We need an automated microwave peptide synthesizer for core facilities and contract labs. They run it day and night, and their own technician repairs it with hand tools, so worn parts must be reachable without replumbing the machine. It makes one peptide at a time but works through a queue of twelve resins unattended, which means moving the resin beads into the vessel by itself. Expect to build 150 a year. We're a small instrument workshop with a few fitters, and we can't have hard production tooling at that volume.

It gets 1,300 mm of bench, 650 mm deep, under a cupboard at 800 mm, and should weigh no more than 45 kg. Give it at least 24 amino acids, in 120 mL bottles (48 across, 101 high) or 50 mL centrifuge tubes (30 x 115), all with a 32 x 3 neck. The resins come in the same tubes. Two activators come in 250 mL GL45 bottles, 70 x 138. It must take a whole 4 L bottle of wash solvent. Deprotection solution stands in the lab's own pressure bottle, and waste goes to a vented carboy with a 53 mm neck thread of 4 mm pitch. The vessel should work with 20 mL of liquid and go from 25 to 90 °C within a minute. A 2.5 mL addition should be right within 5%.

The bench has 230 V, with 800 W for us, and nitrogen at 1.7 bar. The liquids are DMF, piperidine and activators, which attack many plastics. Drips have to be caught and noticed before they reach anything live. Microwave leakage must stay under 5 mW/cm² at 50 mm, and no single fault may let it heat with the vessel out.

## Design

**Forty bottles around one small vessel**

The vessel is small and its supplies are not. Bottles are 48 mm across, so I need a pitch of about 51 mm. Twenty-four in one row take 1,224 mm, which leaves no bench for resin and solvent. I stack them in three stepped tiers of seven, ten and ten, 27 in all, with the two activator bottles beside the short row. Each tier stands 52 or 53 mm ahead of the one below, so a bottle comes down past the label strip beneath it with 1 mm to spare.

The reactor is 358 mm wide over its spill tray. Beside the tower it would take the machine from about 1,150 to 1,500 mm, past the bench limit. So the tower straddles it, with 364 mm between the legs. The top row then hangs 163 mm ahead of the tower's front feet. Two brackets tie the tower to the reactor, whose front feet stand 132 mm further forward, and that stops full tiers from tipping it: of the bottles' weight, only the top row's 14 N hangs ahead of those feet, by 31 mm. That is 0.4 N m, against 2 N m from the high-voltage supply alone. The resin loader is its own unit on a 4 mm steel base, which puts 2.5 kg at the bottom.

**Moving liquid and beads**

A needle on a gantry would need three axes over some forty open bottles. I use the nitrogen instead: gas pushes, valves steer, and the bottles stay closed. One valve for each supply line would add 42 valves, and beads would have to pass 1.6 mm orifices. Four twelve-port rotary selectors do that job, one for each tier and one for the resins, with ways 2.4 mm wide. Six bought five-valve PTFE blocks handle gas, reagents, solvent and drains. They are rated for 2.1 bar against our 1.7, and springs shut them when power fails.

In each selector a grooved PTFE seal turns on a ground 316 stator. A spring of 3.6 mm wire, compressed from 30 to 22 mm, gives about 645 N. Over some 820 mm² of seal that is 0.8 MPa, against 0.17 MPa of liquid. With a friction coefficient of 0.1 at a mean radius of 18 mm, turning takes 645 x 0.1 x 0.018 = 1.2 N m. The geared stepper gives 1.6 N m. A 51102 thrust bearing takes the spring force into the housing, so the gearbox carries none of it. The seal's friction holds the setting without a brake. A weep hole at the bottom lets a worn seal drip outside before it floods the bearing.

A syringe pump would put another sliding seal in solvent, so I meter the gas. A 17.6 mL chamber, about 20 mL with its lines, feeds a tier at 0.35 bar. Replacing 1 mL of liquid takes 1.3 bar / 20 = 65 mbar from it. Wash solvent is dosed by time.

The wash tank is welded from 1.5 mm 304. Its cylinder alone holds π x 84.5² x 205 = 4.6 L. Its dished heads carry the most: with a crown radius of 230 mm and a factor of 1.8 for the knuckle, 1.7 bar gives 0.17 x 230 x 1.8 / (2 x 1.5) = 23.5 MPa, against a proof stress of about 200 MPa.

**Heating 20 mL, and only that**

Twenty millilitres of DMF need about 2.5 kJ for 65 K, or 42 W over a minute. A 300 W magnetron leaves room for poor coupling. An oven-like box would have to be several 61 mm half-waves each way, for a load the size of an egg. I run a ring waveguide, 86 mm high inside, round a 72 mm cavity, and feed the vessel through seven slots 42° apart. The ring is sand-cast in A356 with a core, with 9 mm walls and 1 to 1.5° of draft. Apart from holes, only the joint, underside, seats and magnetron pad are machined. Lid screws sit at most 46 mm apart, closer than half a wave.

The vessel hangs in an aluminium attenuator. Its 36 mm bore is filled with PTFE and is below cut-off at 2.45 GHz: 0.6 dB/mm over 75 mm gives about 45 dB, which leaves some 10 mW of 300 W. A canted-coil spring closes the gap round the plug. Two lugs turn 45° under a ring, and two ball plungers hold them with 0.5 to 1 N m. Each lug presses its own switch. One switch enables the high-voltage supply through a relay, the other closes a mains contactor, and the board checks that both have opened.

The PP vessel has a 28 mm bore and holds 24 mL between the frit and the spray head, with its tubes in place. Its floor carries the most: it is 2.4 mm thick at the edge of the funnel, so 1.7 bar gives about 0.75 x 0.17 x 14² / 2.4² = 4.3 MPa, to be proved by a pressure test with DMF at 90 °C, long enough to show creep.

Getting it out is tight. It rises 129 mm. The drain coupling then clears the spill tray by 0.9 mm, and the tube guide passes 2 mm under the centrifuge tubes. Without the 10 mm notch in the guide it would hit them.

**Making, plumbing and mending**

With no hard tooling, the large covers are pressure-formed in 3 mm ABS, flame-retardant round mains and high voltage. That asks for draft, generous radii and trimmed rims. The tower's and loader's frames are 2 mm 5052, laser-cut and bent; the reactor's chassis is galvanised steel. Apart from the tank and the EPDM socket seals, the wetted pieces that we make are turned or milled from PP, PTFE and 316. The air duct and vent grille are printed in PA12. Motors, valves, fittings, supplies and sensors are bought.

The tower's valve plate divides wet from dry. Selectors, valves and 3.2 mm lines lie in front; boards, power supply and the two gas regulators lie behind, with leads and gas lines through six grommets. The lines to the head arch over in one slack bundle, so the head lifts out connected.

I build the tower first. Its valve plate is leak-tested on the bench and goes in from behind. The cavity goes into the reactor's chassis as one unit, the covers close round it, and the finished reactor slides under the tower from the front. For repair, four screws free the hood, whose rear edge overlaps the rear panel. Six free the panel and six more the plate, which tips back as far as its lines allow. Four screws open a selector.

**Against the brief**

- Bench: met, about 1,150 x 560 mm and 722 mm high, with the waste cap and its coiled lines on the bench.
- Mass: about 40.5 kg by estimate; to be weighed.
- Amino acids, activators, resins: met with 27, two and twelve, on the given necks. Under the activators and the lowest rows of tubes there is less room than the dip tube is long, so these have to be tilted off it.
- Unattended queue: not shown. Gas from below can push finished resin up the dip tube and back to its own tube, but whether the beads move both ways without loss or clogging has to be tested.
- Day and night: the life of selector seals and magnetron has to be found by endurance runs.
- Solvent and vessel: met, over 4.6 L and 24 mL.
- Carboy and deprotection bottle: met, with a cap for the 53 mm neck and separate connections.
- 90 °C in a minute: to be tested.
- Dose within 5%: missed as drawn, and my largest doubt. All bottles on a tier share their gas space. With a litre of it, 1 mbar left over counts as 0.8 mL, so the pressure must settle fully. Five per cent is 0.125 mL, or 0.16 mbar, and 0.04 K of warming adds more than that. So the line to the vessel needs a measuring loop with a liquid sensor at its end, rinsed after each reagent; its dose is to be tested.
- Power: the three supplies are rated 600 + 150 + 50 = 800 W. All at full load, they would pass that with their losses, so the controller must keep the selectors still during heating; the draw is to be measured.
- Nitrogen: met, regulated down to 1 and 0.35 bar.
- Leakage: to be measured on the first unit, with tuning.
- Heating with the vessel out: partly missed. Two separate channels stop it when head and vessel are lifted out. The switches sense only the head, though: locked in without its vessel, it would still let the magnetron run. Each channel must also sense the vessel itself, with its own sensor; how to do that without a microwave leak has to be worked out.
- Repair with hand tools: partly missed. The tower's selectors are meant to be reached from behind without replumbing, but the lines as drawn let the top one come back only about 40 mm, so they need more slack. The loader's valve plate is riveted to the cheeks that carry its tiers and can't tip back, so its selector has to be reached past the tiers and their lines. It needs a plate of its own, screwed in from behind like the tower's, with slack lines.
- Drips: partly missed. The drain tray, drip pan and foot tray have leak sensors. The foot tray's basin ends 4 mm ahead of the tubes in the loader's top row; with a tray 34 mm shorter, the middle of that row would hang 5 mm ahead of it. Nothing, however, catches drips under the tower's outermost bottles or the loader's own selector and valves, and the spill tray has no raised rim. The first two places need trays with leak sensors. The spill tray needs a sunk gutter and a sensor, as the drain coupling wouldn't clear a raised rim.
- Tooling: met; nothing needs a hard tool.
- Volume: open. 150 a year is about three a week, and the fitters' hours for each have to be worked out.

Two more weak spots stay open. Nothing stops the head at the top of its lift except the operator, so the tower needs a stop that the tube guide meets before it reaches the tubes. DMF also attacks ABS, so the covers depend on their paint, and a deep scratch should be touched up. They must be formed in PP, flame-retardant round live parts, or the paint proved against the liquids.

None of the changes named against the brief or for these weak spots is in the model that follows, and all of them hold up its release.

design.py (build123d, millimetres) builds the pieces and their assembly, and ends with product, the parts list, where each made piece names the folder of its shop programs. Its other words: bodies: what moves as one, the first standing still; joins: how the copies of a body hold; joints: a tree, each at 0 in the pose drawn; stops: copies that meet at the end of a range; followers: pushed along until they touch; springs: their two ends; cables: drawn only; order: each copy with the way it comes from, and how far; show: about six seconds of the product at work; bends: pressed aside as the other moves; carries: the load of its use; yearly: how many are made in a year; spec: the ratings, loads, sizes and flows of such a product; turn: leaves its place by turning; drives: what moves each axis; tools: tool points with their payload. Part 1 of 5:

FILE: design.py
"""Automated microwave peptide synthesizer: reactor, fluid tower, resin loader, solvent tank and waste cap."""

import functools
import math

from build123d import *


UP, DOWN, FRONT, BACK, LEFT, RIGHT = (0, 0, 1), (0, 0, -1), (0, -1, 0), (0, 1, 0), (-1, 0, 0), (1, 0, 0)
ON = (Align.CENTER, Align.CENTER, Align.MIN)
UNDER = (Align.CENTER, Align.CENTER, Align.MAX)
SIDES = (-1, 1)


def at(x, y, z, axis=UP, turn=0):
    """A place whose z points along axis; on an upright face its y points up."""
    across = RIGHT if axis in (UP, DOWN) else Vector(UP).cross(Vector(axis))
    return Location(Plane((x, y, z), across, axis)) * Rot(0, 0, turn)


def polar(r, angle):
    return r * math.cos(math.radians(angle)), r * math.sin(math.radians(angle))


def circle_of(r, angles, z, axis=UP):
    return [at(*polar(r, angle), z, axis) for angle in angles]


def sunk(places, depth):
    return [place * Pos(0, 0, -depth) for place in places]


def behind(places, grip):
    """The places of the nuts for screws that clamp so thick a stack."""
    return [place * Pos(0, 0, -grip) * Rot(180, 0, 0) for place in places]


def within(frames, places):
    return [frame * place for frame in frames for place in places]


# ---- Shop standards
WALL = 3  # formed covers
DRAFT = 1  # covers are pressure-formed into hollow tools, and the loader's fascia over a raised one
SLOPE = math.tan(math.radians(DRAFT))
TRIM = 8  # a formed cover runs so far past its trimmed rim
RIM_GAP, BEDDING = 0.3, 0.1  # room at a trimmed rim, and under a formed face that lies on another
SHEET = 2
BEND = 2 * SHEET  # outside radius
FLANGE = 20
LABEL_T, LABEL_H, LABEL_Z = 1, 14, 11  # label strips: thickness, height, middle above the tier's underside
HEADER_T = 3
PITCH = {2: 0.4, 3: 0.5, 4: 0.7, 5: 0.8, 6: 1, 8: 1.25}
CLEAR = {2: 2.4, 3: 3.4, 4: 4.5, 5: 5.5}
CLINCH_HOLE = {3: 4.2, 4: 5.4}
RIVET_D, RIVET_HOLE, TAPPING_PILOT = 4, 4.1, 2.2
PORT_D, PORT_PITCH, PORT_CORE, PORT_THREAD, PORT_DEPTH = 6.35, 0.907, 5.5, 7, 9.5  # 1/4-28 UNF flat-bottom port
FITTING_H = 10
LINE_D, DIP_D, LINE_BORE, SLURRY_BORE = 3.2, 3.18, 1.6, 2.4  # 1/8 inch fluoropolymer line; resin runs in the thin-walled one
NIPPLE_D, NIPPLE_L, NIPPLE_TAPPED, NIPPLE_CORE = 5, 4, 5.2, 6.5  # M5 barbed nipple of a dip tube, and its seat
CORD, SEAL_GAP = 2, 1.6  # O-rings are squeezed by a fifth
CAP_RING, CAP_RECESS, CAP_RECESS_R = 32, 1.5, 17.85  # a GL45 lip stops on the land round the recess, which keeps its O-ring
GL45_D, GL45_PITCH, GL45_RELIEF = 45, 4, 4.5  # GL45 neck, DIN 168
GL45_ROOT, GL45_CAP_D, GL45_CORE = 42.3, 45.4, 42.7  # its shallow thread: the glass neck's root, the cap's groove and core
GL45_GROOVE, GL45_RIDGE, GL45_END = 1.4, 1, 15  # width of the groove's floor and of the ridge's crest; how deep the groove runs out
UNION_D, UNION_OUT, UNION_IN = 10, 14, 22  # bulkhead union M10 x 1, with its reach on both sides
HOSE_D, HOSE_THREAD, HOSE_TAPPED, HOSE_NIPPLE_L, HOSE_WAY = 8, 8, 4, 12, 13  # drain hose 8 x 6, and its M8 x 1 nipple
BASIN_FLOOR, BASIN_WALL, BASIN_END, SENSOR_LAND = 2.5, 2.5, 12, 4  # drip trays; a leak sensor is screwed on so far from the basin's edge

# ---- Reactor covers; the reactor's origin is the cavity axis on the bench
REACTOR = Pos(0, -92, 0)
REACTOR_R, REACTOR_BACK = 178, 255
REACTOR_FOOT_H, SEAM_Z, SHELL_TOP, PLATEAU_TOP = 10, 140, 196, 206
SHELL_FOOT_R, STEP_Z, STEP, SEAM_GAP = 163, 118, 3, 1.5
ARCH_Y, ARCH_RUN, ARCH_Z = -40, 42, 35  # the arch over the vent grille
BAND_R, BAND_Z, BAND_T, BAND_LEAN = 170, (173, 192), 1.5, 6
PLATEAU_R, PLATEAU_BACK = 150, 15  # under the spill tray
TRAY_R, TRAY_BACK, TRAY_RIM = 179, 72, 197
TRAY_TOP = PLATEAU_TOP + BEDDING + WALL
WELL_R, SHELL_WELL_R, WELL_Z, WELL_HOLE = 52, 59, 182, 90
WELL_LINER_T, WELL_LINER_TOP, DRIP_LIP = 2, 202, 1.6  # under the spill tray
GRILLE_R, GRILLE_T, GRILLE_SLOTS, GRILLE_STEP, GRILLE_SLOT = 160, 5, 43, 3, 4
GRILLE_FLANGE_W, GRILLE_FLANGE_T, GRILLE_FLANGE_END = 26, 2.5, -80  # the flange ends square, before the arch falls

# ---- Tower covers; the tower's origin is the product's
TOWER_W, TOWER_BACK, TOWER_TOP, TOWER_SEAM = 520, 192, 684, 25
LEG_W, DECK_Z, SHELF_T = 78, 200, 12
SHELF_TOP = DECK_Z + SHELF_T
TOWER_WALL = 12
TOWER_TIERS = [(-62, 398), (-115, 522), (-167, 648)]  # nose, underside; a 120 mL bottle, 48 x 101, unscrews clear of the nose below
TOWER_BAYS = [(TOWER_WALL, 12, 22), (-30, 20, 32), (-83, 20, 38)]  # under each tier: wall, run and rise of its cove
NOSE_H, NOSE_RISE, NOSE_R, CHEEK_R = 31, 34, 6, 5  # the radii suit a formed sheet
TOWER_FASCIA_TOP = 678
TOWER_PITCH = 51
TOWER_SOCKETS = [(k - 4.5) * TOWER_PITCH for k in range(10)]
LOW_SOCKETS = TOWER_SOCKETS[3:]
BOTTLE_X, BOTTLE_Y = (-212, -138), -29
TOWER_LABEL = 490
HOOD_Z, HOOD_END, HOOD_CROWN, HOOD_FRONT, HOOD_W = 666, 698, 722, -171, 527
HEADER_W, HEADER_DROP = 530, 9
PANEL_X, PANEL_Z, PANEL_W, PANEL_H, PANEL_T = 142, 276, 118, 60, 5

# ---- Loader covers; the loader's origin is on its middle plane
LOADER = Pos(559, 0, 0)
LOADER_W, LOADER_BACK, LOADER_TOP = 214, 115, 420
LOADER_FASCIA_W, LOADER_RIM, LOADER_FASCIA_TOP = 206.6, 20, 431
LOADER_WALL = -30
LOADER_TIERS = [(-132, 206), (-197, 305), (-253, 402)]
LOADER_BAYS = [(LOADER_WALL, 18, 25), (-108, 12, 14), (-174, 14, 14)]
LOADER_PITCH = 48
LOADER_SOCKETS = [(k - 1.5) * LOADER_PITCH for k in range(4)]
LOADER_LABEL = 186
LID_FRONT, LID_BACK = -256.5, 118.5
LID_REAR_Z, LID_END, LID_CROWN = 429, 445, 450
STRIPE_T = 2
STRIPE_FRONT = [(-18, 6), (-8, 140), (-38, 270), (-88, 352), (-150, 400), (-215, LOADER_TOP)]
STRIPE_REAR = [(16, 6), (26, 140), (-6, 275), (-62, 366), (-130, 420), (-215, 440)]
STICK_FOOT_H, BASE_T = 3, 4
BASE_TOP = STICK_FOOT_H + BASE_T
FOOT_TRAY_FRONT, FOOT_TRAY_T, FOOT_TRAY_R = -256, 12, 14  # its basin ends 4 ahead of the top row's tubes

# ---- Reactor chassis
CHASSIS_Z = REACTOR_FOOT_H + WALL
CHASSIS_TOP = CHASSIS_Z + SHEET
CHASSIS_HALF, CHASSIS_FRONT, CHASSIS_BACK = 150, -34, 253
SHELL_INSIDE = SHELL_TOP - WALL
REACTOR_FEET = [at(side * 132, y, REACTOR_FOOT_H, DOWN) for side in SIDES for y in (-18, 228)]
FOOT_SEAT = 2.8
GRILLE_SCREWS = circle_of(142, (-130, -90, -50), ARCH_Z + WALL)
INLET_HOLES = circle_of(124, range(-132, -47, 7), ARCH_Z + WALL) + circle_of(108, range(-130, -49, 8), ARCH_Z + WALL)
SHELL_REAR_SCREWS = [at(side * 110, CHASSIS_BACK - 13, SHELL_TOP) for side in SIDES]
FAN_S, FAN_T, FAN_P, FAN_FLANGE, FAN_BORE, FAN_HUB, FAN_STRUT, FAN_BLADES, GUARD_T = 92, 25, 82.5, 4, 88.2, 37, 3, 7, 3
FANS = [at(x, CHASSIS_BACK - SHEET, z, FRONT) for x, z in ((4, 109), (108, 80))]
FAN_CORNERS = [at(u * FAN_P / 2, v * FAN_P / 2, 0) for u in SIDES for v in SIDES]
GUARDS = behind(FANS, SHEET)
DUCT, DUCT_FLANGE, DUCT_LONG = FANS[0] * Pos(0, 0, FAN_T), 3, 39
INLET_CUT, INLET_T, INLET_SCREWS = (27.5, 47.5), 3, [at(side * 20, 0, 0) for side in SIDES]  # IEC 60320 C14 with switch and fuse
DSUB_CUT, DSUB_NOSE, DSUB_PITCH, JACK_H, HOOD_SHOULDER = (20.5, 11.4), (16.3, 7.9), 25, 4, 17  # DE-9 behind the panel: IEC 60807 shell E, with M3 jack posts
ETHERNET_CUT, ETHERNET_NOSE, SOCKET_DEEP, DSUB_SCREWS = (17, 15), (16.4, 14), 10, [at(side * DSUB_PITCH / 2, 0, 0) for side in SIDES]
REACTOR_INLET = at(-110, CHASSIS_BACK, 62, BACK)
REACTOR_SOCKETS = [at(x, CHASSIS_BACK, 160, BACK) for x in (-125, -85)]
REACTOR_UNION = at(-65, CHASSIS_BACK, 36, BACK)
HV_SIZE, HV_SUPPLY = (66, 150, 110), at(115, 123, CHASSIS_TOP)
HV_HOLES = [at(u * 22, v * 82, 0) for u in SIDES for v in SIDES]
SMALL_SUPPLY, LARGE_SUPPLY, SUPPLY_H = (99, 82, 37), (159, 97, 58.5), 30  # length, width, holes from the middle
REACTOR_SUPPLY = at(15, 125, CHASSIS_TOP, UP, 180)
COOLING_VALVE, COOLING_HOLES = at(-122, 22, CHASSIS_TOP), [at(side * 17, 0, 0) for side in SIDES]
REACTOR_EARTH = at(-72, 212, CHASSIS_TOP)
CONTACTOR, CONTACTOR_SIZE, CONTACTOR_HOLES = at(15, 222, CHASSIS_TOP), (50, 34, 42), [at(side * 32, 0, 0) for side in SIDES]
CONTACTOR_TABS = [at(x, -CONTACTOR_SIZE[1] / 2, z, FRONT) for x, z in ((-18, 30), (-10, 36), (18, 30), (10, 36), (-6, 14), (6, 14))]  # live and neutral in, out; coil, mirror contact
DRAIN_TRAY, DRAIN_TRAY_SIZE = at(0, 8, CHASSIS_TOP), (110, 72, 10)
OVERFLOW, OVERFLOW_R, OVERFLOW_H = at(20, -10, 0, DOWN), 7, 7  # a standpipe leads a flood out under the reactor, below all terminals
CLIP_LEAN = math.degrees(math.atan((REACTOR_R - STEP - 2 - SHELL_FOOT_R) / (STEP_Z - STEP - REACTOR_FOOT_H)))
CABLE_CLIP = at(-SHELL_FOOT_R, 30, REACTOR_FOOT_H, LEFT) * Rot(CLIP_LEAN, 0, 0) * Pos(0, 78, 0)


def basin_screws(size):
    return [at(side * (size[0] - BASIN_END) / 2, -14, -SHEET, DOWN) for side in SIDES]


def basin_sensor(size):
    return at(BASIN_END - SENSOR_LAND - size[0] / 2, 14, size[2], UP, 90)


def supply_holes(size):
    return [at(u * size[2], v * (size[1] / 2 - 10), 0) for u in SIDES for v in SIDES]


# ---- Ring waveguide of section WR340, 86 x 43, and cavity
POST_H, POST_STUD = 43, 16
GUIDE_Z = CHASSIS_TOP + POST_H
GUIDE_FLOOR, GUIDE_TOP, GUIDE_WALL, GUIDE_LID, GUIDE_CORNER = 66, 152, 9, 8, 11
CAVITY_R, RING_R, GUIDE_END, CAVITY_SEAT = 38, 81, 175, 2
POCKET_DRAFT, FLOOR_FILLET, MAGNETRON_PAD, PAD_STOCK = 1.5, 3, (112, 178), 4
GASKET_T, GASKET_FITTED = 1, 0.8  # conductive gaskets clamp the cavity wall between floor and lid
LID_TOP = GUIDE_TOP + GUIDE_LID
WALL_R = RING_R + GUIDE_WALL / 2
LAUNCH_X, ANTENNA_HOLE = -28, 20
MAGNETRON = at(LAUNCH_X, 145, (GUIDE_FLOOR + GUIDE_TOP) / 2, RIGHT)
MAGNETRON_HOLES = [at(u * 22, v * 37, 0) for u in SIDES for v in SIDES]
GUIDE_LEGS = circle_of(RING_R + 3, (-15, -165), GUIDE_Z, DOWN) + [at(-60, GUIDE_END + 3, GUIDE_Z, DOWN)]
SHELL_POSTS = circle_of(WALL_R, (-30, -150), LID_TOP)
ARM_SCREWS = [(-WALL_R, y) for y in (44, 88, 132)] + [(-84, GUIDE_END + 3), (-58.5, GUIDE_END + GUIDE_WALL / 2)] + [(LAUNCH_X - 5, y) for y in (GUIDE_END + 3, 145, 105)]
LID_SCREWS = circle_of(WALL_R, (-180, -120, -90, -60, 0, 30, 60, 90), LID_TOP) + [at(x, y, LID_TOP) for x, y in ARM_SCREWS]  # with the posts 46 apart at most: half a wave is 61
SHELL_FRONT_SCREWS = sunk(SHELL_POSTS, -POST_H - WALL)
SLOT_ANGLES, SLOT_SIZE = range(-150, 103, 42), (6, 58)
WALL_KEY_ANGLE, WALL_KEY_NOTCH = 125, (3.4, 2.6)  # a dowel clocks the slots
WALL_KEY = at(*polar(CAVITY_R - 0.5, WALL_KEY_ANGLE), GUIDE_Z, DOWN)
NOZZLE, IR_SENSOR = [at(side * 13, 0, GUIDE_Z, DOWN) for side in SIDES]  # both point at the vessel's thin floor, beside its drain
IR_L, FLOOR_THREAD, CUP_FLOOR, CUP_OVERFLOW = 14, 4, 6, at(0, 33, 78, BACK)
CHIMNEY_BORE, CHIMNEY_FIT, CHIMNEY_WAY, CHIMNEY_D, CHIMNEY_Z = 8, 10.5, 11, 12, (62.4, 80)  # their feet clock the spill cup in the cavity's floor
CHIMNEYS = [Pos(place.position.X, 0, 0) for place in (NOZZLE, IR_SENSOR)]
DRAIN_HOLES = circle_of(31, (60, 120), GUIDE_Z, DOWN)
PLUG_R, PLUG_LEAD, BUSH_R, BUSH_FLANGE_R, BUSH_FLANGE_T = 33, 2.5, 35, 36.8, 2
CONTACT_R, CONTACT_COIL = 33.8, 2.2  # a canted-coil spring grips the plug all round, and shorts the gap beside it to the lower ring
TRACK_Z, LUG_T, RING_TOP = 165, 5, 178
SEAT_R, FLANGE_R = 33.3, 35  # between them the attenuator lies on the lower ring
LOWER_RING_R, UPPER_RING_R, LUG_R, LUG_W, UNLOCK = 78, 47, 42, 16, 45
RING_RIM, RING_RIM_Z, GUTTER_W, GUTTER_Z = 4, 168, 7, 164  # the lower ring is a basin: what runs down the well leaves by its spout
SPOUT_R, SPOUT_ANGLE, SPOUT_W = 100, -105, 12
SPOUT = at(*polar(SPOUT_R, SPOUT_ANGLE), LID_TOP, DOWN)
RING_SCREWS = circle_of(41, (-40, -92, 140, 88), RING_TOP)
SWITCH_HINGE, SWITCH_ROLLER, ROLLER_R, SWITCH_T, SWITCH_LIFT = (-8.6, 7.6), (16, 3.4), 2.4, 6.4, 4.5
ROLLER_AT = (Pos(*SWITCH_HINGE) * Rot(0, 0, SWITCH_LIFT) * Pos(*SWITCH_ROLLER)).position
INTERLOCKS = [Rot(0, 0, turn) * at(LUG_R + ROLLER_R + ROLLER_AT.Y, -ROLLER_AT.X, TRACK_Z, UP, 90) for turn in (0, 180)]
SWITCH_HOLES = [at(side * 4.75, 0, 0) for side in SIDES]
DETENT_D, DETENT_L, BALL_D, BALL_STROKE, DETENT_HOLE, DETENT_GAP = 5, 12, 3, 0.9, 2, 0.35  # two ball plungers hold the lock with about 1 N m
DETENT_SEATS = circle_of(39, (0, 180), TRACK_Z + LUG_T)
DETENTS = behind(DETENT_SEATS, -DETENT_GAP)
BALL_RISE = math.sqrt(BALL_D**2 - DETENT_HOLE**2) / 2  # of its middle above the lug
BALL_PRESSED = round(BALL_RISE - DETENT_GAP - BALL_D / 2 + BALL_STROKE, 2)

# ---- Attenuator, head and vessel
PLUG_Z, NECK_TOP, NECK_R, SPIGOT_R = 143, 190, 29, 22
STEM_Z, STEM_R = 163, 18  # this bore, filled with PTFE, is below cut-off at 2.45 GHz and damps 0.6 dB a mm: 46 dB in all
HEAD_R, HEAD_TOP, GUIDE_SLEEVE_TOP, SLEEVE_FOOT = 28, 238, 301, 4
SLEEVE_NOTCH, SLEEVE_NOTCH_DEPTH = (-7, 23), 10  # unlocked and lifted, the tube guide passes under the middle tier's two central tubes
SLEEVE_TOOTH = 24  # what the notch leaves of the back wall is cut to this width, so that it ends blunt
HEAD_SET_SCREW, SET_SCREW_D, SET_SCREW_L = Rot(0, 0, 105) * at(HEAD_R - 2, 0, 215, RIGHT), 6, 16  # 8 deep in the PTFE, between two passages: it bears 6 N m
DRAIN_AT = polar(25.5, -115)
HEAD_PORTS = [at(0, 0, HEAD_TOP)] + circle_of(12, range(-30, 300, 90), HEAD_TOP)  # wash, add, vent, resin, probe
PASSAGE_D, CHECK_VALVE_H, WELL_L = 3.3, 26, 136
SLEEVE_SCREWS = circle_of(21.5, (45, 135), HEAD_TOP + SLEEVE_FOOT)
CLIP_FLAT, CLIP_H, CLIP_T, CLIP_X, CLIP_TAPPED = -22, 16, 8, (-3, 26), 12.5
CLIP_SCREWS = [at(x, CLIP_FLAT - CLIP_T, HEAD_TOP - 11, FRONT) for x in (6, 13)]
VESSEL_THREAD, VESSEL_PITCH, VESSEL_BORE, VESSEL_R = 36, 2, 28, 20
SEAL_STEP, CEILING = 157, 158.5
BASE_Z, BASE_R, BASE_FLOOR, BASE_BOSS_R, BASE_RIM = 91, 22, 104, 6, 122.5
BODY_END, FRIT_T, FRIT_LIP = 109, 2.5, 1  # the body's shoulder stops on the base's rim, and the lip at its end keeps the frit
FRIT_Z = BODY_END - FRIT_T - 0.1
GLAND_R, GLAND_DEPTH = 16.4, 1.7  # an O-ring round the frit's edge seals on the body's end, and keeps the thread dry
GRIP_FLUTES, GRIP_FLUTE_D, GRIP_FLUTE_DEPTH, BASE_FLUTE_L = 8, 8, 1.3, 12
COUPLING = at(0, 0, BASE_Z, DOWN, 115)
LIFT, COUPLING_TURN, COUPLING_NOSE = 129, 110, 8

# ---- Rotary selector, with its origin on the valve plate and the stator toward +z
SELECTOR_R, SELECTOR_BORE, SELECTOR_FLOOR, SELECTOR_PORTS, PORT_CIRCLE = 34, 24.5, 11, 12, 19
THRUST_Z, THRUST_H, THRUST_BORE, THRUST_OD, THRUST_WASHER, THRUST_BALL = 9.5, 9, 15, 28, 3.2, 4.76  # thrust bearing 51102
SPRING_WIRE, SPRING_OD, SPRING_COILS, SPRING_FITTED, SPRING_FREE = 3.6, 24, 2.5, 22, 30  # 645 N: 0.8 MPa on the seal, against 0.17 of liquid
CARRIER_Z = THRUST_Z + THRUST_H + SPRING_FITTED
CARRIER_T, CARRIER_R, SEAL_T, STATOR_T, STATOR_SPIGOT = 6, 23, 5, 12, 2
SEAL_Z = CARRIER_Z + CARRIER_T
HOUSING_H = SEAL_Z + SEAL_T + STATOR_SPIGOT
STATOR_TOP = HOUSING_H + STATOR_T
SELECTOR_WAY, SEAL_GROOVE, SEAL_LAND = SLURRY_BORE, 2.5, (16, 22)
GEARBOX_D, GEARBOX_L, GEARBOX_PILOT, MOTOR_S, MOTOR_L, MOTOR_SHAFT, KEY_W, GEAR_RATIO = 36, 27, 22, 42, 38, 8, 3, 5.18
MOTOR_SCREWS = circle_of(14, range(45, 360, 90), 5)
STATOR_SCREWS = circle_of(29, range(45, 360, 90), STATOR_TOP)
SELECTOR_SCREWS = circle_of(29, (0, 180), -SHEET, DOWN)
DRIVE_PIN_SEAT = 2.98
DRIVE_PINS = [at(*polar(14, 90), SEAL_Z - 5), at(*polar(17, 270), SEAL_Z - 5)]
STATOR_PORTS = circle_of(PORT_CIRCLE, range(0, 360, 360 // SELECTOR_PORTS), STATOR_TOP) + [at(0, 0, STATOR_TOP)]
SELECTOR_EYE, EYE_L = at(SELECTOR_R - 1, 0, CARRIER_Z + CARRIER_T / 2, RIGHT), 12
WEEP_HOLE, WEEP_D = at(0, -SELECTOR_R, SEAL_Z + 2, FRONT), 3  # at the bottom, so that a worn seal drips out and not into the bearing

# ---- Five-valve manifold, with its origin at the port end on the valve plate
VALVE_BLOCK, VALVE_X, VALVE_AXIS_Z, COIL_D, COIL_H = (92.5, 16.8, 25.4), (16, 32.8, 49.5, 66, 83.1), 10, 19, 15.5
VALVE_HOLES = [at(41, -4.2, VALVE_BLOCK[2]), at(57.8, 4.3, VALVE_BLOCK[2])]
VALVE_SEATS = [at(x, -VALVE_BLOCK[1] / 2, VALVE_AXIS_Z, FRONT) if k % 2 == 0 else at(x, VALVE_BLOCK[1] / 2, VALVE_AXIS_Z, BACK) for k, x in enumerate(VALVE_X)]
VALVE_PORTS = [at(x, 0, VALVE_BLOCK[2]) for x in VALVE_X] + [at(0, 0, VALVE_AXIS_Z, LEFT)]
VALVE_PLUG = at(VALVE_BLOCK[0] + 8, 0, VALVE_AXIS_Z, RIGHT)
PLUNGER_D, PLUNGER_L, STROKE = 5, 10, 0.6
BLOCK_SIZE = (90, 14, 16)  # six-way junction
BLOCK_PORTS, BLOCK_HOLES = [at((k - 2.5) * 11, 0, BLOCK_SIZE[2]) for k in range(6)], [at(side * 40, 0, BLOCK_SIZE[2]) for side in SIDES]
TEE_SIZE = (28, 24, 25)
TEE_PORTS = [at(side * TEE_SIZE[0] / 2, 0, 12, (side, 0, 0)) for side in SIDES] + [at(0, 0, TEE_SIZE[2])]  # the run, the branch
TEE_HOLES = [at(0, side * 8.5, TEE_SIZE[2]) for side in SIDES]

# ---- Socket manifolds, with their origin in the middle of the lower front edge
# The sockets take the 50 mL conical centrifuge tube, 30 x 115, whose neck is 29 across and 27.5 inside, with a thread of 32 x 3; the 120 mL bottles have its neck
TUBE_THREAD, TUBE_PLAY = 32, 1.2  # makers' crests lie between 31 and 33
BAR_DEPTH, BAR_H, SOCKET_Y = 46, 25, 23
SOCKET_D, SOCKET_PITCH, SOCKET_THREAD, SOCKET_DEPTH, SOCKET_LEAD, SOCKET_HOLE = TUBE_THREAD + TUBE_PLAY, 3, 10.5, 15, 0.5, 36
SOCKET_SEAL_BORE, SOCKET_SEAL_T, SOCKET_SEAL_GRIP = 22, 4, 0.45  # its edge grips the socket, and the tube's rim presses on its face
BAR_PORT_Z, CROSS_D, GAS_WAY, BAR_WAY, BAR_LIP, FRONT_TAPPED = 20, 2, 2.5, 2.5, 1, 8.5
GALLERY_Y, GALLERY_W, GALLERY_DEPTH, COVER_W, COVER_T, REBATE = 15.5, 3, 6, 8, 2, 2.2
TUBE_DIP, BOTTLE_DIP, TANK_DIP = 116, 132, 294  # lengths under the nipple's seat; the first ends 2 above the point of the tube's cone
FILTER_L, FILTER_TAIL = 24, 21  # the soft tail under the filter bends aside in a bottle
LAMP_Z, LAMP_W, LAMP_DEPTH, LAMP_T, LAMP_HOLE, LEAD_HOLE = 7, 9, 3.5, 0.8, 5, 3.5
RAIL_FRONT, RAIL_BACK, RAIL_TAB, RAIL_SCREW_Y = 4, 74, 18, 26
RAIL_RIVETS = [(54, 16), (68, 16)]
TOWER_RAIL, LOADER_RAIL = 497, 180
TOWER_BAR = dict(xs=TOWER_SOCKETS, gas=TOWER_PITCH, screws=[k * TOWER_PITCH for k in (-4, -2, 0, 2, 4)], front=[k * TOWER_PITCH for k in (-3, 0, 3)])
LOW_BAR = dict(xs=LOW_SOCKETS, gas=TOWER_PITCH, screws=[k * TOWER_PITCH for k in (-1, 2, 4)], front=[])
LOADER_BAR = dict(xs=LOADER_SOCKETS, gas=0, screws=[-LOADER_PITCH, LOADER_PITCH], front=[-LOADER_PITCH, LOADER_PITCH])
BAR_END = 20


def bar_frames(tiers):
    """The top manifold bears on its fascia; the others stand 1 clear."""
    return [Pos(0, nose + WALL + (under < tiers[-1][1]), under + WALL + 1) for nose, under in tiers]


def bar_ports(bar):
    return [at(x, BAR_DEPTH, BAR_PORT_Z, BACK) for x in [*bar["xs"], bar["gas"]]]


def bar_sockets(bar):
    return [at(x, SOCKET_Y, 0, DOWN) for x in bar["xs"]]


def bar_screws(bar):
    return [at(x, RAIL_SCREW_Y, BAR_H + SHEET) for x in bar["screws"]]


def bar_front_screws(bar):
    return [at(x, 0, BAR_PORT_Z, FRONT) for x in bar["front"]]


def lamp_screws(bar):
    xs = bar["xs"]
    return [at((xs[k] + xs[k + 1]) / 2, LAMP_DEPTH - LAMP_T, LAMP_Z, FRONT) for k in (0, -2)]


def rail_rivets(length, sides=SIDES):
    return [at(side * (length / 2 + SHEET), y, z, (side, 0, 0)) for side in sides for y, z in RAIL_RIVETS]


TOWER_BARS, LOADER_BARS = bar_frames(TOWER_TIERS), bar_frames(LOADER_TIERS)
TOWER_ROWS = list(zip(TOWER_BARS, (LOW_BAR, TOWER_BAR, TOWER_BAR)))
BOTTLE_D, BOTTLE_H, BOTTLE_Z, BOTTLE_HOLE = 70, 138, 281, 50  # 250 mL laboratory bottle
HOLDER_R, HOLDER_SPIGOT, HOLDER_FLATS, HOLDER_TOP = 28, 32, 26, BAR_H + 16
HOLDERS = [Pos(x, BOTTLE_Y, TOWER_BARS[0].position.Z) for x in BOTTLE_X]
HOLDER_LAND = BOTTLE_Z + BOTTLE_H - HOLDERS[0].position.Z
HOLDER_CEILING = HOLDER_LAND + CAP_RECESS
HOLDER_PORTS = [at(side * 6.5, 0, HOLDER_TOP) for side in SIDES]  # liquid, gas
HOLDER_NIPPLE = at(HOLDER_PORTS[0].position.X, 0, HOLDER_CEILING, DOWN)

# ---- Tower frame and what it carries
PLATE_Y, TOWER_INNER = 118, TOWER_W / 2 - SHEET
PLATE_BACK, BULKHEAD_Y = PLATE_Y + SHEET, PLATE_Y - SHEET
PLATE_HALF, PLATE_Z, PLATE_LAP = 232, (226, 662), 14
DECK_TOP, SHELF_BACK = SHELF_TOP + SHEET, 46
SHELF_FRONT, SHELF_HORN, SHELF_NOTCH = -10, -60, -18
SHELF_SCREWS = [at(x, 36, DECK_TOP) for x in (-220, -75, 75, 220)]
TOWER_FEET = [at(side * (TOWER_W / 2 - 14), y, STICK_FOOT_H) for side in SIDES for y in (22, 170)]
DECK_WAYS = [at(side * 225, 78, DECK_TOP) for side in SIDES]
DECK_WAY_D, GROMMET_HOLE, GROMMET_BORE = 36, 18, 14
DECK_GROMMET = at(-225, 152, DECK_TOP)
DRIP_PAN, DRIP_PAN_SIZE = at(0, 83, DECK_TOP), (400, 82, 10)
PLATE_GROMMETS = [at(x, PLATE_Y, z, FRONT) for x, z in ((-62, 535), (62, 535), (-80, 395), (45, 400), (50, 272), (-66, 299))]


def on_sides(half, spots, sides=SIDES):
    return [at(side * half, y, z, (side, 0, 0)) for side in sides for y, z in spots]


def on_face(y, spots, axis):
    return [at(x, y, z, axis) for x, z in spots]


DECK_RIVETS = [(y, SHELF_TOP + 13) for y in (62, 170)]
PLATE_RIVETS = [(BULKHEAD_Y + 13, z) for z in (270, 450, 640)]
HOOD_SCREWS = [(y, HOOD_Z + 9) for y in (50, 168)]
TOWER_CHEEK_RIVETS = on_face(BULKHEAD_Y - SHEET, [(side * (TOWER_RAIL / 2 - 11), z) for side in SIDES for z in (420, 540, 660)], FRONT)
PLATE_SCREWS = on_face(PLATE_BACK, [(side * (PLATE_HALF - PLATE_LAP / 2), z) for side in SIDES for z in (255, 445, 635)], BACK)
TOWER_REAR_SCREWS = on_face(TOWER_BACK + SHEET, [(side * (TOWER_W / 2 - 13), z) for side in SIDES for z in (235, 440, 645)], BACK)
LEFT_UNIONS = on_sides(TOWER_W / 2, [(y, z) for z in (132, 98) for y in (30, 62, 94)] + [(126, 132)], [-1])  # gas, deprotection, four wastes, gas to the deprotection bottle
RIGHT_UNIONS = on_sides(TOWER_W / 2, [(y, z) for z in (110, 70) for y in (104, 132, 160)], [1])  # tank liquid and gas, cooling gas, three to the loader
SENSOR_SOCKET = at(-TOWER_W / 2, 30, 170, LEFT)
PANEL = at(PANEL_X, TOWER_WALL - PANEL_T, PANEL_Z, FRONT)
PANEL_PORTS = [at(u, v, 0) for u, v in ((-9, 18), (-9, 1), (-9, -16), (32, 3), (32, -16), (-40, -16))]  # wash, add, vent, resin, drain, spare
PANEL_WAY = 21  # clears a union's nut, so that the panel comes off with its lines
PANEL_PROBE, PANEL_SCREWS = at(-40, 11, 0), [at(u * (PANEL_W / 2 - 6), v * (PANEL_H / 2 - 6), 0) for u in SIDES for v in SIDES]
TOWER_SELECTORS = on_face(PLATE_Y, [(76, 335), (0, 465), (0, 590)], FRONT)
TOWER_VALVES = on_face(PLATE_Y, [(100, 480), (-185, 590), (-185, 268), (100, 272), (-185, 330)], FRONT)  # reagents, dosing gas, waste, solvent, main gas
TOWER_BLOCKS = on_face(PLATE_Y, [(-150, 385), (-140, 535), (-20, 275), (-20, 250)], FRONT)  # main gas, dosing gas, drain, waste
TOWER_TEES = on_face(PLATE_Y, [(-10, 305), (-165, 440), (165, 385), (-165, 490), (-20, 395)], FRONT)  # tank gas, deprotection gas, loader feed, activator gas, vent
REGULATORS, REGULATOR_WAY = on_face(PLATE_BACK, [(-170, 370), (-170, 299)], BACK), 10  # set with a screwdriver through the rear panel
REGULATOR_S, REGULATOR_HOLES = 30, [at(side * 9, 0, -SHEET, DOWN) for side in SIDES]
REGULATOR_PORTS = [at(side * REGULATOR_S / 2, 0, REGULATOR_S / 2, (side, 0, 0)) for side in SIDES]
CHAMBER, CHAMBER_R, CHAMBER_BORE, CHAMBER_H, CHAMBER_FLOOR, CHAMBER_CAP = at(-80, PLATE_Y, 450, FRONT), 24, 16, 44, 12, 12
CHAMBER_SCREWS = circle_of(15, (0, 180), -SHEET, DOWN)
CHAMBER_PORTS = circle_of(9, (0, 180), CHAMBER_H + CHAMBER_CAP)
TOWER_SUPPLY = at(125, PLATE_BACK, 600, BACK, 180)
MODULE_SIZE, MODULE_HOLES = (70, 50, 24), [at(side * 42, 0, 0) for side in SIDES]
MODULES = on_face(PLATE_BACK, [(-20, 345), (160, 340)], BACK)  # controller, thermometer
TOWER_EARTH, REAR_EARTH = at(205, PLATE_BACK, 300, BACK), at(205, TOWER_BACK, 308, FRONT)
TOWER_INLET = at(195, TOWER_BACK + SHEET, 265, BACK)
TOWER_SOCKETS_REAR = on_face(TOWER_BACK + SHEET, [(70, 245), (120, 245)], BACK)  # reactor, loader
ETHERNET = at(-130, TOWER_BACK + SHEET, 245, BACK)
VENT_SLOT, VENT_PITCH = (40, 4), (52, 10)
TIE_Z, TIE_H, TIE_WEB, TIE_SLOT = 157, 54, 163, 7  # two brackets tie the tower to the reactor, which keeps the full tiers from tipping it
TIE_Y, TIE_ROWS = REACTOR.position.Y + CHASSIS_BACK, [side * (TIE_H / 2 - 8) for side in SIDES]
TIES = [Pos(0, 0, TIE_Z) * Rot(0, turn, 0) for turn in (0, 180)]
TIE_REACTOR_SCREWS = on_face(TIE_Y + SHEET, [(TIE_WEB - 13, z) for z in TIE_ROWS], BACK)
TIE_TOWER_SCREWS = on_face(TOWER_BACK + SHEET, [(TOWER_W / 2 - 13, z) for z in TIE_ROWS], BACK)

# ---- Boards
BOARD_T, STANDOFF_H, BOARD_MARGIN, BOARD_CORNER = 1.6, 8, 5, 3
VALVE_BOARD, REACTOR_BOARD = (130, 90), (80, 100)
VALVE_BOARD_PLUGS = {"motor 1": (-44, 38), "motor 2": (-22, 38), "eye 1": (-2, 38), "eye 2": (14, 38), "gauge": (30, 38), "level": (46, 38), "valves 1": (-42, -38), "valves 2": (-18, -38), "lamps": (4, -38), "bus in": (24, -38), "bus out": (42, -38), "power": (57, 0)}
REACTOR_BOARD_PLUGS = {"fan 1": (-20, 43), "fan 2": (-7, 43), "bus": (7, 43), "service": (22, 43), "valve": (-20, -43), "infrared": (-5, -43), "interlock": (10, -43), "leak": (23, -43), "monitor": (-30, 26), "supply": (33, 15), "power": (-32, 0)}
TOWER_BOARDS = on_face(PLATE_Y + STANDOFF_H, [(-135, 600), (-135, 470), (135, 435)], BACK)
REACTOR_BOARD_AT = at(-105, 115, CHASSIS_Z + STANDOFF_H)


def board_holes(size):
    return [at(u * (size[0] / 2 - BOARD_MARGIN), v * (size[1] / 2 - BOARD_MARGIN), 0) for u in SIDES for v in SIDES]


# ---- Loader frame and what it carries
LOADER_PLATE_Y, LOADER_PLATE_Z, LOADER_INNER = 43, (60, 418), LOADER_W / 2 - SHEET
LOADER_STUDS = [(LOADER_PLATE_Y + 13, z) for z in (90, 240, 390)]
LOADER_CHEEK_RIVETS = on_face(LOADER_PLATE_Y - SHEET, [(side * (LOADER_RAIL / 2 - 11), z) for side in SIDES for z in (250, 400)], FRONT)
LOADER_BASE_SCREWS = [at(side * (LOADER_W / 2 - 13), y, BASE_TOP + SHEET) for side in SIDES for y in (76, 98)]
LOADER_REAR_SCREWS = on_face(LOADER_BACK, [(side * (LOADER_W / 2 - 13), z) for side in SIDES for z in (30, 400)], BACK)
LID_REAR_SCREWS = on_face(LID_BACK, [(side * 30, LOADER_TOP + 5) for side in SIDES], BACK)
LOADER_FEET = [at(side * 90, y, STICK_FOOT_H) for side in SIDES for y in (-234, 50)]
TRAY_PINS = [at(side * 70, -60, BASE_TOP) for side in SIDES]
LOADER_SELECTOR, LOADER_VALVES = at(0, LOADER_PLATE_Y, 300, FRONT), at(-50, LOADER_PLATE_Y, 110, FRONT)
LOADER_TEE = at(0, LOADER_PLATE_Y, 225, FRONT)
LOADER_BOARD = at(0, LOADER_PLATE_Y + STANDOFF_H, 200, BACK)
LOADER_GROMMET = at(58, LOADER_PLATE_Y, 340, FRONT)
LOADER_UNIONS = on_face(LOADER_BACK, [(x, 35) for x in (-60, -30, 0)], BACK)  # gas, solvent, resin
LOADER_SOCKET = at(55, LOADER_BACK, 370, BACK)
TRAY_EDGE, TRAY_SUMP, TRAY_LAND, FOOT_TRAY_BACK = 4, 3, 10, LOADER_WALL - 0.5
TRAY_SENSOR = at(0, FOOT_TRAY_BACK - TRAY_LAND + SENSOR_LAND, BASE_TOP + FOOT_TRAY_T)
SENSOR_H, SENSOR_BACK, SENSOR_GAP = 8, 4.5, 0.4  # a leak sensor's prism ends just over the floor
SENSOR_LEAD = at(7, SENSOR_BACK, 5, BACK)
SENSOR_WAY = at(SENSOR_LEAD.position.X, LOADER_WALL, (TRAY_SENSOR * SENSOR_LEAD).position.Z, FRONT)

# ---- Solvent tank
TANK = Pos(351, -24, 0)
TANK_R, TANK_T, TANK_Z, SKIRT_H = 86, 1.5, (35, 240), 33
DISH_R, KNUCKLE_R, DISH_RIM = 230, 14, 5
DISH_H = DISH_RIM + DISH_R - math.sqrt((DISH_R - KNUCKLE_R) ** 2 - (TANK_R - TANK_T - KNUCKLE_R) ** 2)
TANK_NECK_HOLE, TANK_NECK_R, TANK_NECK_BORE, TANK_NECK_TOP = 38, 21, 32, 304
TANK_THREAD = 45  # M45 x 4: neck and cap are made to each other
TANK_CAP_R, TANK_CAP_Z, TANK_BOSS_R, TANK_CAP_TOP = 27, (285, 314), 13, 338
INSERT_R, INSERT_T, INSERT_PLAY = 20, 5, 0.3  # the insert's flange passes the crests of the cap's thread; the cap turns round it, so that the lines stay on
TANK_FLAT, TANK_WAYS = 12, (-6, 0)  # liquid and gas leave at the back of the cap
TANK_PORTS = [at(0, TANK_FLAT, z, BACK) for z in (333, 321)]
TANK_CEILING = TANK_NECK_TOP + CAP_RECESS
TANK_NIPPLE = at(0, TANK_WAYS[0], TANK_CEILING, DOWN)
SIGHT_ANGLE, SIGHT_Z, BOSS_HOLE, BOSS_H, ELBOW_REACH, SIGHT_D = -55, (50, 220), 14, 9, 16, 8
SIGHT_BOSSES = [Rot(0, 0, SIGHT_ANGLE) * at(TANK_R, 0, z, RIGHT, turn) for z, turn in zip(SIGHT_Z, (0, 180))]
HANDLE, HANDLE_D, HANDLE_BEND, HANDLE_HALF, HANDLE_TOE, HANDLE_Z = Rot(0, 0, -50) * Pos(0, 55, 0), 6, 10, 55, 32, (266.5, 312)

WASTE_R, WASTE_H, WASTE_ROOF, WASTE_THREAD, WASTE_FLUTES, WASTE_LEAN = 32, 38, 5, 53, 14, 22
WASTE_INSERT_R, WASTE_BOSS_R, WASTE_TOP, WASTE_INSERT_H = 24, 20, 6, 15  # a circlip keeps the ported insert, round which the cap turns
CIRCLIP_T, CIRCLIP_GROOVE, CIRCLIP_SLOT, CIRCLIP_Z = 1.75, 37.5, 1.85, 0.2  # DIN 471, 40 x 1.75
WASTE_CAP = Pos(-392, -152, WASTE_R * math.cos(math.radians(WASTE_LEAN))) * Rot(0, 0, 12) * Rot(0, -90 - WASTE_LEAN, 0)
WASTE_PORTS = circle_of(14, range(45, 405, 72), WASTE_TOP)  # four lines in; the last vents the carboy to the fume hood
PROBE, PROBE_L = at(0, 0, WASTE_TOP), 166
INLINE_FILTER = at(-82, -100, 331, (1, 0, 0.85))
DRAIN_UNION = at(DRAIN_AT[0], DRAIN_AT[1] - 3, 268)
BUNDLE_ARCH, BUNDLE_R = [Vector(corner) for corner in ((40, -84, 346), (135, -66, 338), (214, -56, 284))], 3.4
BUNDLE_TIES = [Location(Plane(start + (end - start) * share, z_dir=end - start, x_dir=(end - start).cross(Vector(BACK)))) for start, end, share in zip(BUNDLE_ARCH, BUNDLE_ARCH[1:], (0.22, 0.6))]


# ======== Features that many pieces share
def holes(places, d, depth, lead=0):
    """Holes from each place along its -z, starting lead above it."""
    with Locations(*sunk(places, -lead)):
        Cylinder(d / 2, depth + lead, align=UNDER, mode=Mode.SUBTRACT)


def tapped(places, d, depth):
    """Blind tapped holes, their core drilled three pitches deeper."""
    holes(places, d, depth)
    holes(places, d - PITCH[d], depth + 3 * PITCH[d])


def ports(places):
    holes(places, PORT_D, PORT_THREAD)
    holes(places, PORT_CORE, PORT_DEPTH)


def nipple_seats(places):
    holes(places, NIPPLE_D, NIPPLE_TAPPED)
    holes(places, NIPPLE_D - PITCH[NIPPLE_D], NIPPLE_CORE)


def countersunk(places, d, depth):
    """Clearance holes for ISO 10642 heads."""
    holes(places, CLEAR[d], depth, 1)
    with Locations(*sunk(places, -1)):
        Cone(d / 2, 1.12 * d + 1, 0.62 * d + 1, align=UNDER, mode=Mode.SUBTRACT)


def outline(corners):
    """A face from corners (u, v), or (u, v, radius) where they are rounded."""
    with BuildSketch() as sketch:
        Polygon(*[corner[:2] for corner in corners], align=None)
        for corner in corners:
            if len(corner) == 3 and corner[2] > 0:
                fillet(sketch.vertices().sort_by_distance((*corner[:2], 0))[0], corner[2])
    face = sketch.sketch.face()
    return face if face.normal_at().Z > 0 else -face


def inset_face(face, by):
    return Face(face.outer_wire().offset_2d(-by)) if by else face


def revolved(corners, mode=Mode.ADD):
    """Revolves a half section (r, z) about z."""
    revolve(Plane.XZ * outline(corners), Axis.Z, mode=mode)


def block(xs, ys, zs, mode=Mode.ADD):
    with Locations(tuple(sum(span) / 2 for span in (xs, ys, zs))):
        Box(*[abs(span[1] - span[0]) for span in (xs, ys, zs)], mode=mode)


def prism(face, axis, start, end, mode=Mode.ADD):
    """Extrudes an outline in (y, z), (x, z) or (x, y) along "x", "y" or "z"."""
    plane, way = {"x": (Plane.YZ, RIGHT), "y": (Plane.XZ, BACK), "z": (Plane.XY, UP)}[axis]
    extrude(Pos(Vector(way) * start) * (plane * face), abs(end - start), dir=Vector(way) * math.copysign(1, end - start), mode=mode)


def rectangle(us, vs, radius=0):
    return outline([(us[0], vs[0], radius), (us[1], vs[0], radius), (us[1], vs[1], radius), (us[0], vs[1], radius)])


def flange(start, end, inward, up, height):
    """A square bend whose outside corner runs from start to end, and its leg; the sheet that it leaves lies toward inward."""
    plane = Plane(start, inward, Vector(inward).cross(Vector(up)))
    mid = 1 - math.sqrt(0.5)
    with BuildSketch() as section:
        with BuildLine():
            ThreePointArc((BEND, 0), (BEND * mid, BEND * mid), (0, BEND))
            ThreePointArc((BEND, SHEET), (SHEET + SHEET * mid, SHEET + SHEET * mid), (SHEET, BEND))
            Line((BEND, 0), (BEND, SHEET))
            Polyline((0, BEND), *([(0, height), (SHEET, height)] if height > BEND else []), (SHEET, BEND))
        make_face()
    run = Vector(end) - Vector(start)
    extrude(plane * section.sketch.face(), run.length, dir=run.normalized())


# ======== Outer bodies of the formed covers; inset gives the room inside
def d_body(section, back):
    """A half section (r, z), turned round the front and run straight to the back."""
    with BuildPart() as body:
        revolve(Plane.XZ * section, Axis.Z, 360)
        split(bisect_by=Plane.XZ, keep=Keep.TOP)
        extrude(body.faces().filter_by(Plane.XZ).sort_by(Axis.Y)[-1], back, dir=BACK)
    return body.part


def half_section(corners, inset):
    """The right half of a symmetric section that is given by its right side, from below."""
    whole = inset_face(outline(corners + [(-c[0], *c[1:]) for c in corners[::-1]]), inset)
    return (whole & rectangle((0, 2 * REACTOR_R), (-REACTOR_R, 2 * REACTOR_R))).faces()[0]


def grille_arch():
    return outline([(ARCH_Y + 8, -TRIM), (ARCH_Y - 14, ARCH_Z, ARCH_RUN), (-2 * REACTOR_R, ARCH_Z), (-2 * REACTOR_R, -TRIM)])


@functools.cache
def lower_shell_body(inset):
    side = [(SHELL_FOOT_R, REACTOR_FOOT_H, 8), (REACTOR_R - STEP - 2, STEP_Z - STEP, 4), (REACTOR_R - 2, STEP_Z, 4), (REACTOR_R, SEAM_Z), (REACTOR_R + 0.5, SEAM_Z + TRIM)]
    with BuildPart() as body:
        add(d_body(half_section(side, inset), REACTOR_BACK + TRIM))
        prism(inset_face(grille_arch(), -inset), "x", -2 * REACTOR_R, 2 * REACTOR_R, Mode.SUBTRACT)
    return body.part


def band_r(z):
    return BAND_R - (z - BAND_Z[0]) * math.tan(math.radians(BAND_LEAN))


@functools.cache
def upper_shell_body(inset):
    side = [(REACTOR_R + 0.3, SEAM_Z - TRIM), (REACTOR_R - 0.8, SEAM_Z + 18, 36), (band_r(BAND_Z[0] - 2), BAND_Z[0] - 2, 4), (band_r(SHELL_TOP), SHELL_TOP, 6)]
    plateau = [(PLATEAU_R + 10, SHELL_TOP - 12), (PLATEAU_R, PLATEAU_TOP, 5)]
    rear = outline([(PLATEAU_BACK + 40, PLATEAU_TOP - 20), (PLATEAU_BACK - 20, PLATEAU_TOP + 10), (REACTOR_R, PLATEAU_TOP + 10), (REACTOR_R, PLATEAU_TOP - 20)])
    well = [(0, WELL_Z - inset), (SHELL_WELL_R - 1 + inset, WELL_Z - inset, 3 + inset), (SHELL_WELL_R + inset, PLATEAU_TOP + 5), (0, PLATEAU_TOP + 5)]
    with BuildPart() as raised:
        add(d_body(half_section(plateau, inset), PLATEAU_BACK + 35))
        prism(inset_face(rear, -inset), "x", -REACTOR_R, REACTOR_R, Mode.SUBTRACT)
    with BuildPart() as body:
        add(d_body(half_section(side, inset), REACTOR_BACK + TRIM))
        add(raised.part)
        revolved(well, Mode.SUBTRACT)
    return body.part


@functools.cache
def band_body(inset):
    low, high = BAND_Z[0] - TRIM, BAND_Z[1] + TRIM
    with BuildPart() as body:
        revolved([(0, low), (band_r(low) + BEDDING + BAND_T - inset, low), (band_r(high) + BEDDING + BAND_T - inset, high), (0, high)])
    return body.part


@functools.cache
def spill_tray_body(inset):
    low, half = TRAY_RIM - TRIM, TRAY_R - inset
    collar = [(0, low - 1), (WELL_R - 1 + inset, low - 1), (WELL_R + inset, TRAY_TOP - inset, 6 - inset), (WELL_R + 20, TRAY_TOP - inset), (WELL_R + 20, TRAY_TOP + 5), (0, TRAY_TOP + 5)]
    with BuildPart() as body:
        with BuildSketch(Plane.XY.offset(low)) as plan:
            with BuildLine():
                ThreePointArc((-half, 0), (0, -half), (half, 0))
                Polyline((half, 0), (half, TRAY_BACK - inset), (-half, TRAY_BACK - inset), (-half, 0))
            make_face()
            fillet(plan.vertices().group_by(Axis.Y)[-1], 24 - inset)
        extrude(amount=TRAY_TOP - inset - low, taper=DRAFT)
        fillet(body.edges().group_by(Axis.Z)[-1], 9 - inset)
        revolved(collar, Mode.SUBTRACT)
    return body.part


def tier_profile(tiers, bays, bottom, top, rim):
    """The side view of a fascia: under each tier a wall and a cove, then the tier's underside, nose and slope."""
    corners = [(rim + TRIM, bottom - TRIM - 1), (bays[0][0], bottom - TRIM, NOSE_R)]
    for k, ((nose, under), (wall, run, rise)) in enumerate(zip(tiers, bays)):
        root = under - (wall - run - nose) * SLOPE
        corners += [(wall, root - rise, 20), (wall - run, root, 5), (nose, under, NOSE_R)]
        if k + 1 < len(tiers):
            corners += [(nose, under + NOSE_H, 12), (bays[k + 1][0], under + NOSE_H + NOSE_RISE, 16)]
    return outline(corners + [(tiers[-1][0], top + TRIM, NOSE_R), (rim + TRIM, top + TRIM + 5)])


def fascia_body(profile, width, rim, inset):
    half, far = width / 2 - inset, rim - 300
    with BuildPart() as body:
        prism(inset_face(profile, inset), "x", -width, width)
        prism(outline([(side * (half - (rim - y) * SLOPE), y) for side, y in ((1, rim + 20), (1, far), (-1, far), (-1, rim + 20))]), "z", -50, 800, Mode.INTERSECT)
        cheeks = body.faces().filter_by(lambda face: abs(face.normal_at().X) > 0.99)
        fillet([edge for face in cheeks for edge in face.edges() if edge.center().Y < rim + TRIM - inset - 0.1], CHEEK_R - inset)
    return body.part


@functools.cache
def tower_fascia_body(inset):
    return fascia_body(tier_profile(TOWER_TIERS, TOWER_BAYS, SHELF_TOP, TOWER_FASCIA_TOP, TOWER_SEAM), TOWER_W, TOWER_SEAM, inset)

@functools.cache
def loader_fascia_body(inset):
    return fascia_body(tier_profile(LOADER_TIERS, LOADER_BAYS, BASE_TOP, LOADER_FASCIA_TOP, LOADER_RIM), LOADER_FASCIA_W, LOADER_RIM, inset)


def wave(half, low, end, crown):
    """The front view of a header: a crown that runs out level at both ends."""
    knee, rise = 0.62 * half, 0.62 * (crown - end)
    with BuildSketch() as sketch:
        with BuildLine():
            top = ThreePointArc((-knee, crown - rise), (0, crown), (knee, crown - rise))
            TangentArc((knee, crown - rise), (half, end), tangent=top % 1)
            TangentArc((-knee, crown - rise), (-half, end), tangent=-(top % 0))
            Polyline((half, end), (half, low), (-half, low), (-half, end))
        make_face()
    return sketch.sketch.face()


def drafted_cap(width, front, back, rim, top, inset):
    """The walls of a top cover, from below its rim to above its top."""
    grow = TRIM * SLOPE - inset
    with BuildPart() as cap:
        with BuildSketch(Plane.XY.offset(rim - TRIM)):
            with Locations((0, (front + back) / 2)):
                RectangleRounded(width + 2 * grow, back - front + 2 * grow, 6 + grow)
        extrude(amount=top - rim + 2 * TRIM, taper=DRAFT)
    return cap.part


@functools.cache
def hood_body(inset):
    back = TOWER_BACK + SHEET + WALL + 0.5
    with BuildPart() as body:
        add(drafted_cap(HOOD_W, HOOD_FRONT, back, HOOD_Z, HOOD_CROWN, inset))
        prism(wave(HEADER_W / 2, HOOD_Z - 2 * TRIM, HOOD_END - inset, HOOD_CROWN - inset), "y", HOOD_FRONT - 5, back + 5, Mode.INTERSECT)
        if not inset:
            across = lambda edge: edge.geom_type == GeomType.LINE and abs(edge.center().X) < HOOD_W / 2 - 10
            fillet([edge for edge in body.edges() if edge.bounding_box().min.Z > HOOD_Z and not across(edge)], WALL)
    return body.part


@functools.cache
def loader_lid_body(inset):
    half, length = LOADER_W / 2 + 2, LID_BACK - LID_FRONT
    sweep_r = length**2 / (2 * (LID_END - LID_REAR_Z))
    with BuildSketch(Plane.XZ.offset(-LID_FRONT)) as crown:
        with BuildLine():
            ThreePointArc((-half, LID_END - inset), (0, LID_CROWN - inset), (half, LID_END - inset))
            Polyline((half, LID_END - inset), (half, LOADER_TOP - 3 * TRIM), (-half, LOADER_TOP - 3 * TRIM), (-half, LID_END - inset))
        make_face()
    axis = Axis((0, LID_FRONT, LID_CROWN - sweep_r), LEFT)
    with BuildPart() as body:
        revolve(crown.sketch.face().rotate(axis, -1), axis, 7)
        add(drafted_cap(LOADER_W, LID_FRONT, LID_BACK, LOADER_TOP, LID_CROWN, inset), mode=Mode.INTERSECT)
        if not inset:
            fillet([edge for edge in body.edges() if edge.bounding_box().min.Z > LOADER_TOP], WALL)
    return body.part


def formed(body, xs, ys, zs, wall=WALL):
    """The skin of a body, trimmed to a box."""
    add(body(0))
    block(xs, ys, zs, Mode.INTERSECT)
    add(body(wall), mode=Mode.SUBTRACT)


WIDE = (-400, 400)


# ======== Reactor
def chassis_underside():
    """Screw heads under the chassis, which the lower shell clears."""
    return sunk(GUIDE_LEGS, -POST_H - SHEET) + behind(within([REACTOR_SUPPLY], supply_holes(SMALL_SUPPLY)), SHEET) + within([DRAIN_TRAY], basin_screws(DRAIN_TRAY_SIZE))


def make_lower_shell():
    with BuildPart() as shell:
        formed(lower_shell_body, WIDE, (-400, REACTOR_BACK), (0, SEAM_Z - SEAM_GAP))
        holes(REACTOR_FEET, CLEAR[4], WALL + 1)
        holes(sunk(chassis_underside(), -WALL), 10, WALL + 1)
        holes(sunk([DRAIN_TRAY * OVERFLOW], -SHEET - WALL), HOSE_WAY, WALL + 1)
        holes(GRILLE_SCREWS, CLEAR[3], WALL + 1)
        holes(INLET_HOLES, 10, WALL + 1)
    return shell.part


def make_upper_shell():
    with BuildPart() as shell:
        formed(upper_shell_body, WIDE, (-400, REACTOR_BACK), (SEAM_Z, 400))
        holes([at(0, 0, WELL_Z)], WELL_HOLE, WALL + 1, 1)
        countersunk(SHELL_FRONT_SCREWS + SHELL_REAR_SCREWS, 4, WALL + 1)
    return shell.part


def make_band():
    with BuildPart() as band:
        formed(band_body, WIDE, (-400, 0), BAND_Z, BAND_T)
    return band.part


def make_spill_tray():
    with BuildPart() as tray:
        formed(spill_tray_body, WIDE, WIDE, (TRAY_RIM, 400))
    return tray.part


def make_well_liner():
    """Keeps solvent off the ABS, and drips it on the upper ring."""
    outer, lip, floor = SHELL_WELL_R - 1.5, WELL_HOLE / 2 - 0.2, WELL_Z + WELL_LINER_T
    outside = [(lip - DRIP_LIP, RING_TOP + 0.4), (lip, RING_TOP + 0.4), (lip, WELL_Z), (outer, WELL_Z, 3), (outer, WELL_LINER_TOP)]
    with BuildPart() as liner:
        revolved(outside + [(outer - WELL_LINER_T, WELL_LINER_TOP), (outer - WELL_LINER_T, floor + 1, 1), (lip - DRIP_LIP, floor)])
    return liner.part


def make_vent_grille():
    low, rail, inside, under = 6, 4, GRILLE_R - GRILLE_T, ARCH_Z - GRILLE_FLANGE_T
    with BuildPart() as grille:
        revolved([(inside, ARCH_Z), (GRILLE_R - GRILLE_FLANGE_W, ARCH_Z), (GRILLE_R - GRILLE_FLANGE_W, under), (inside - 2, under), (inside, under - 2)])
        block(WIDE, (GRILLE_FLANGE_END, REACTOR_R), (low, ARCH_Z), Mode.SUBTRACT)
        revolved([(inside - 2, low), (GRILLE_R - 2, low, 1.5), (GRILLE_R, ARCH_Z), (inside, ARCH_Z)])
        prism(grille_arch(), "x", -REACTOR_R, REACTOR_R, Mode.INTERSECT)
        with Locations((0, 0, low + rail)):
            with PolarLocations(GRILLE_R - 3, GRILLE_SLOTS, -90 - GRILLE_STEP * (GRILLE_SLOTS - 1) / 2, GRILLE_STEP * GRILLE_SLOTS):
                Box(14, GRILLE_SLOT, ARCH_Z - low - 2 * rail - 1, align=ON, mode=Mode.SUBTRACT)
        with Locations(*sunk(GRILLE_SCREWS, WALL)):
            Cylinder(4, 10, align=UNDER)
        holes(sunk(GRILLE_SCREWS, WALL), TAPPING_PILOT, 10)
    return grille.part


def inlet_cutout(place):
    with Locations(place):
        Box(*INLET_CUT, 2 * SHEET + 1, mode=Mode.SUBTRACT)
    holes(within([place], INLET_SCREWS), CLINCH_HOLE[3], SHEET)


def socket_cutouts(places):
    with BuildSketch(*[Plane(place) for place in places]) as cutouts:
        Rectangle(*DSUB_CUT)
        SlotCenterToCenter(DSUB_PITCH, 3.2)
    extrude(cutouts.sketch, SHEET, dir=FRONT, mode=Mode.SUBTRACT)
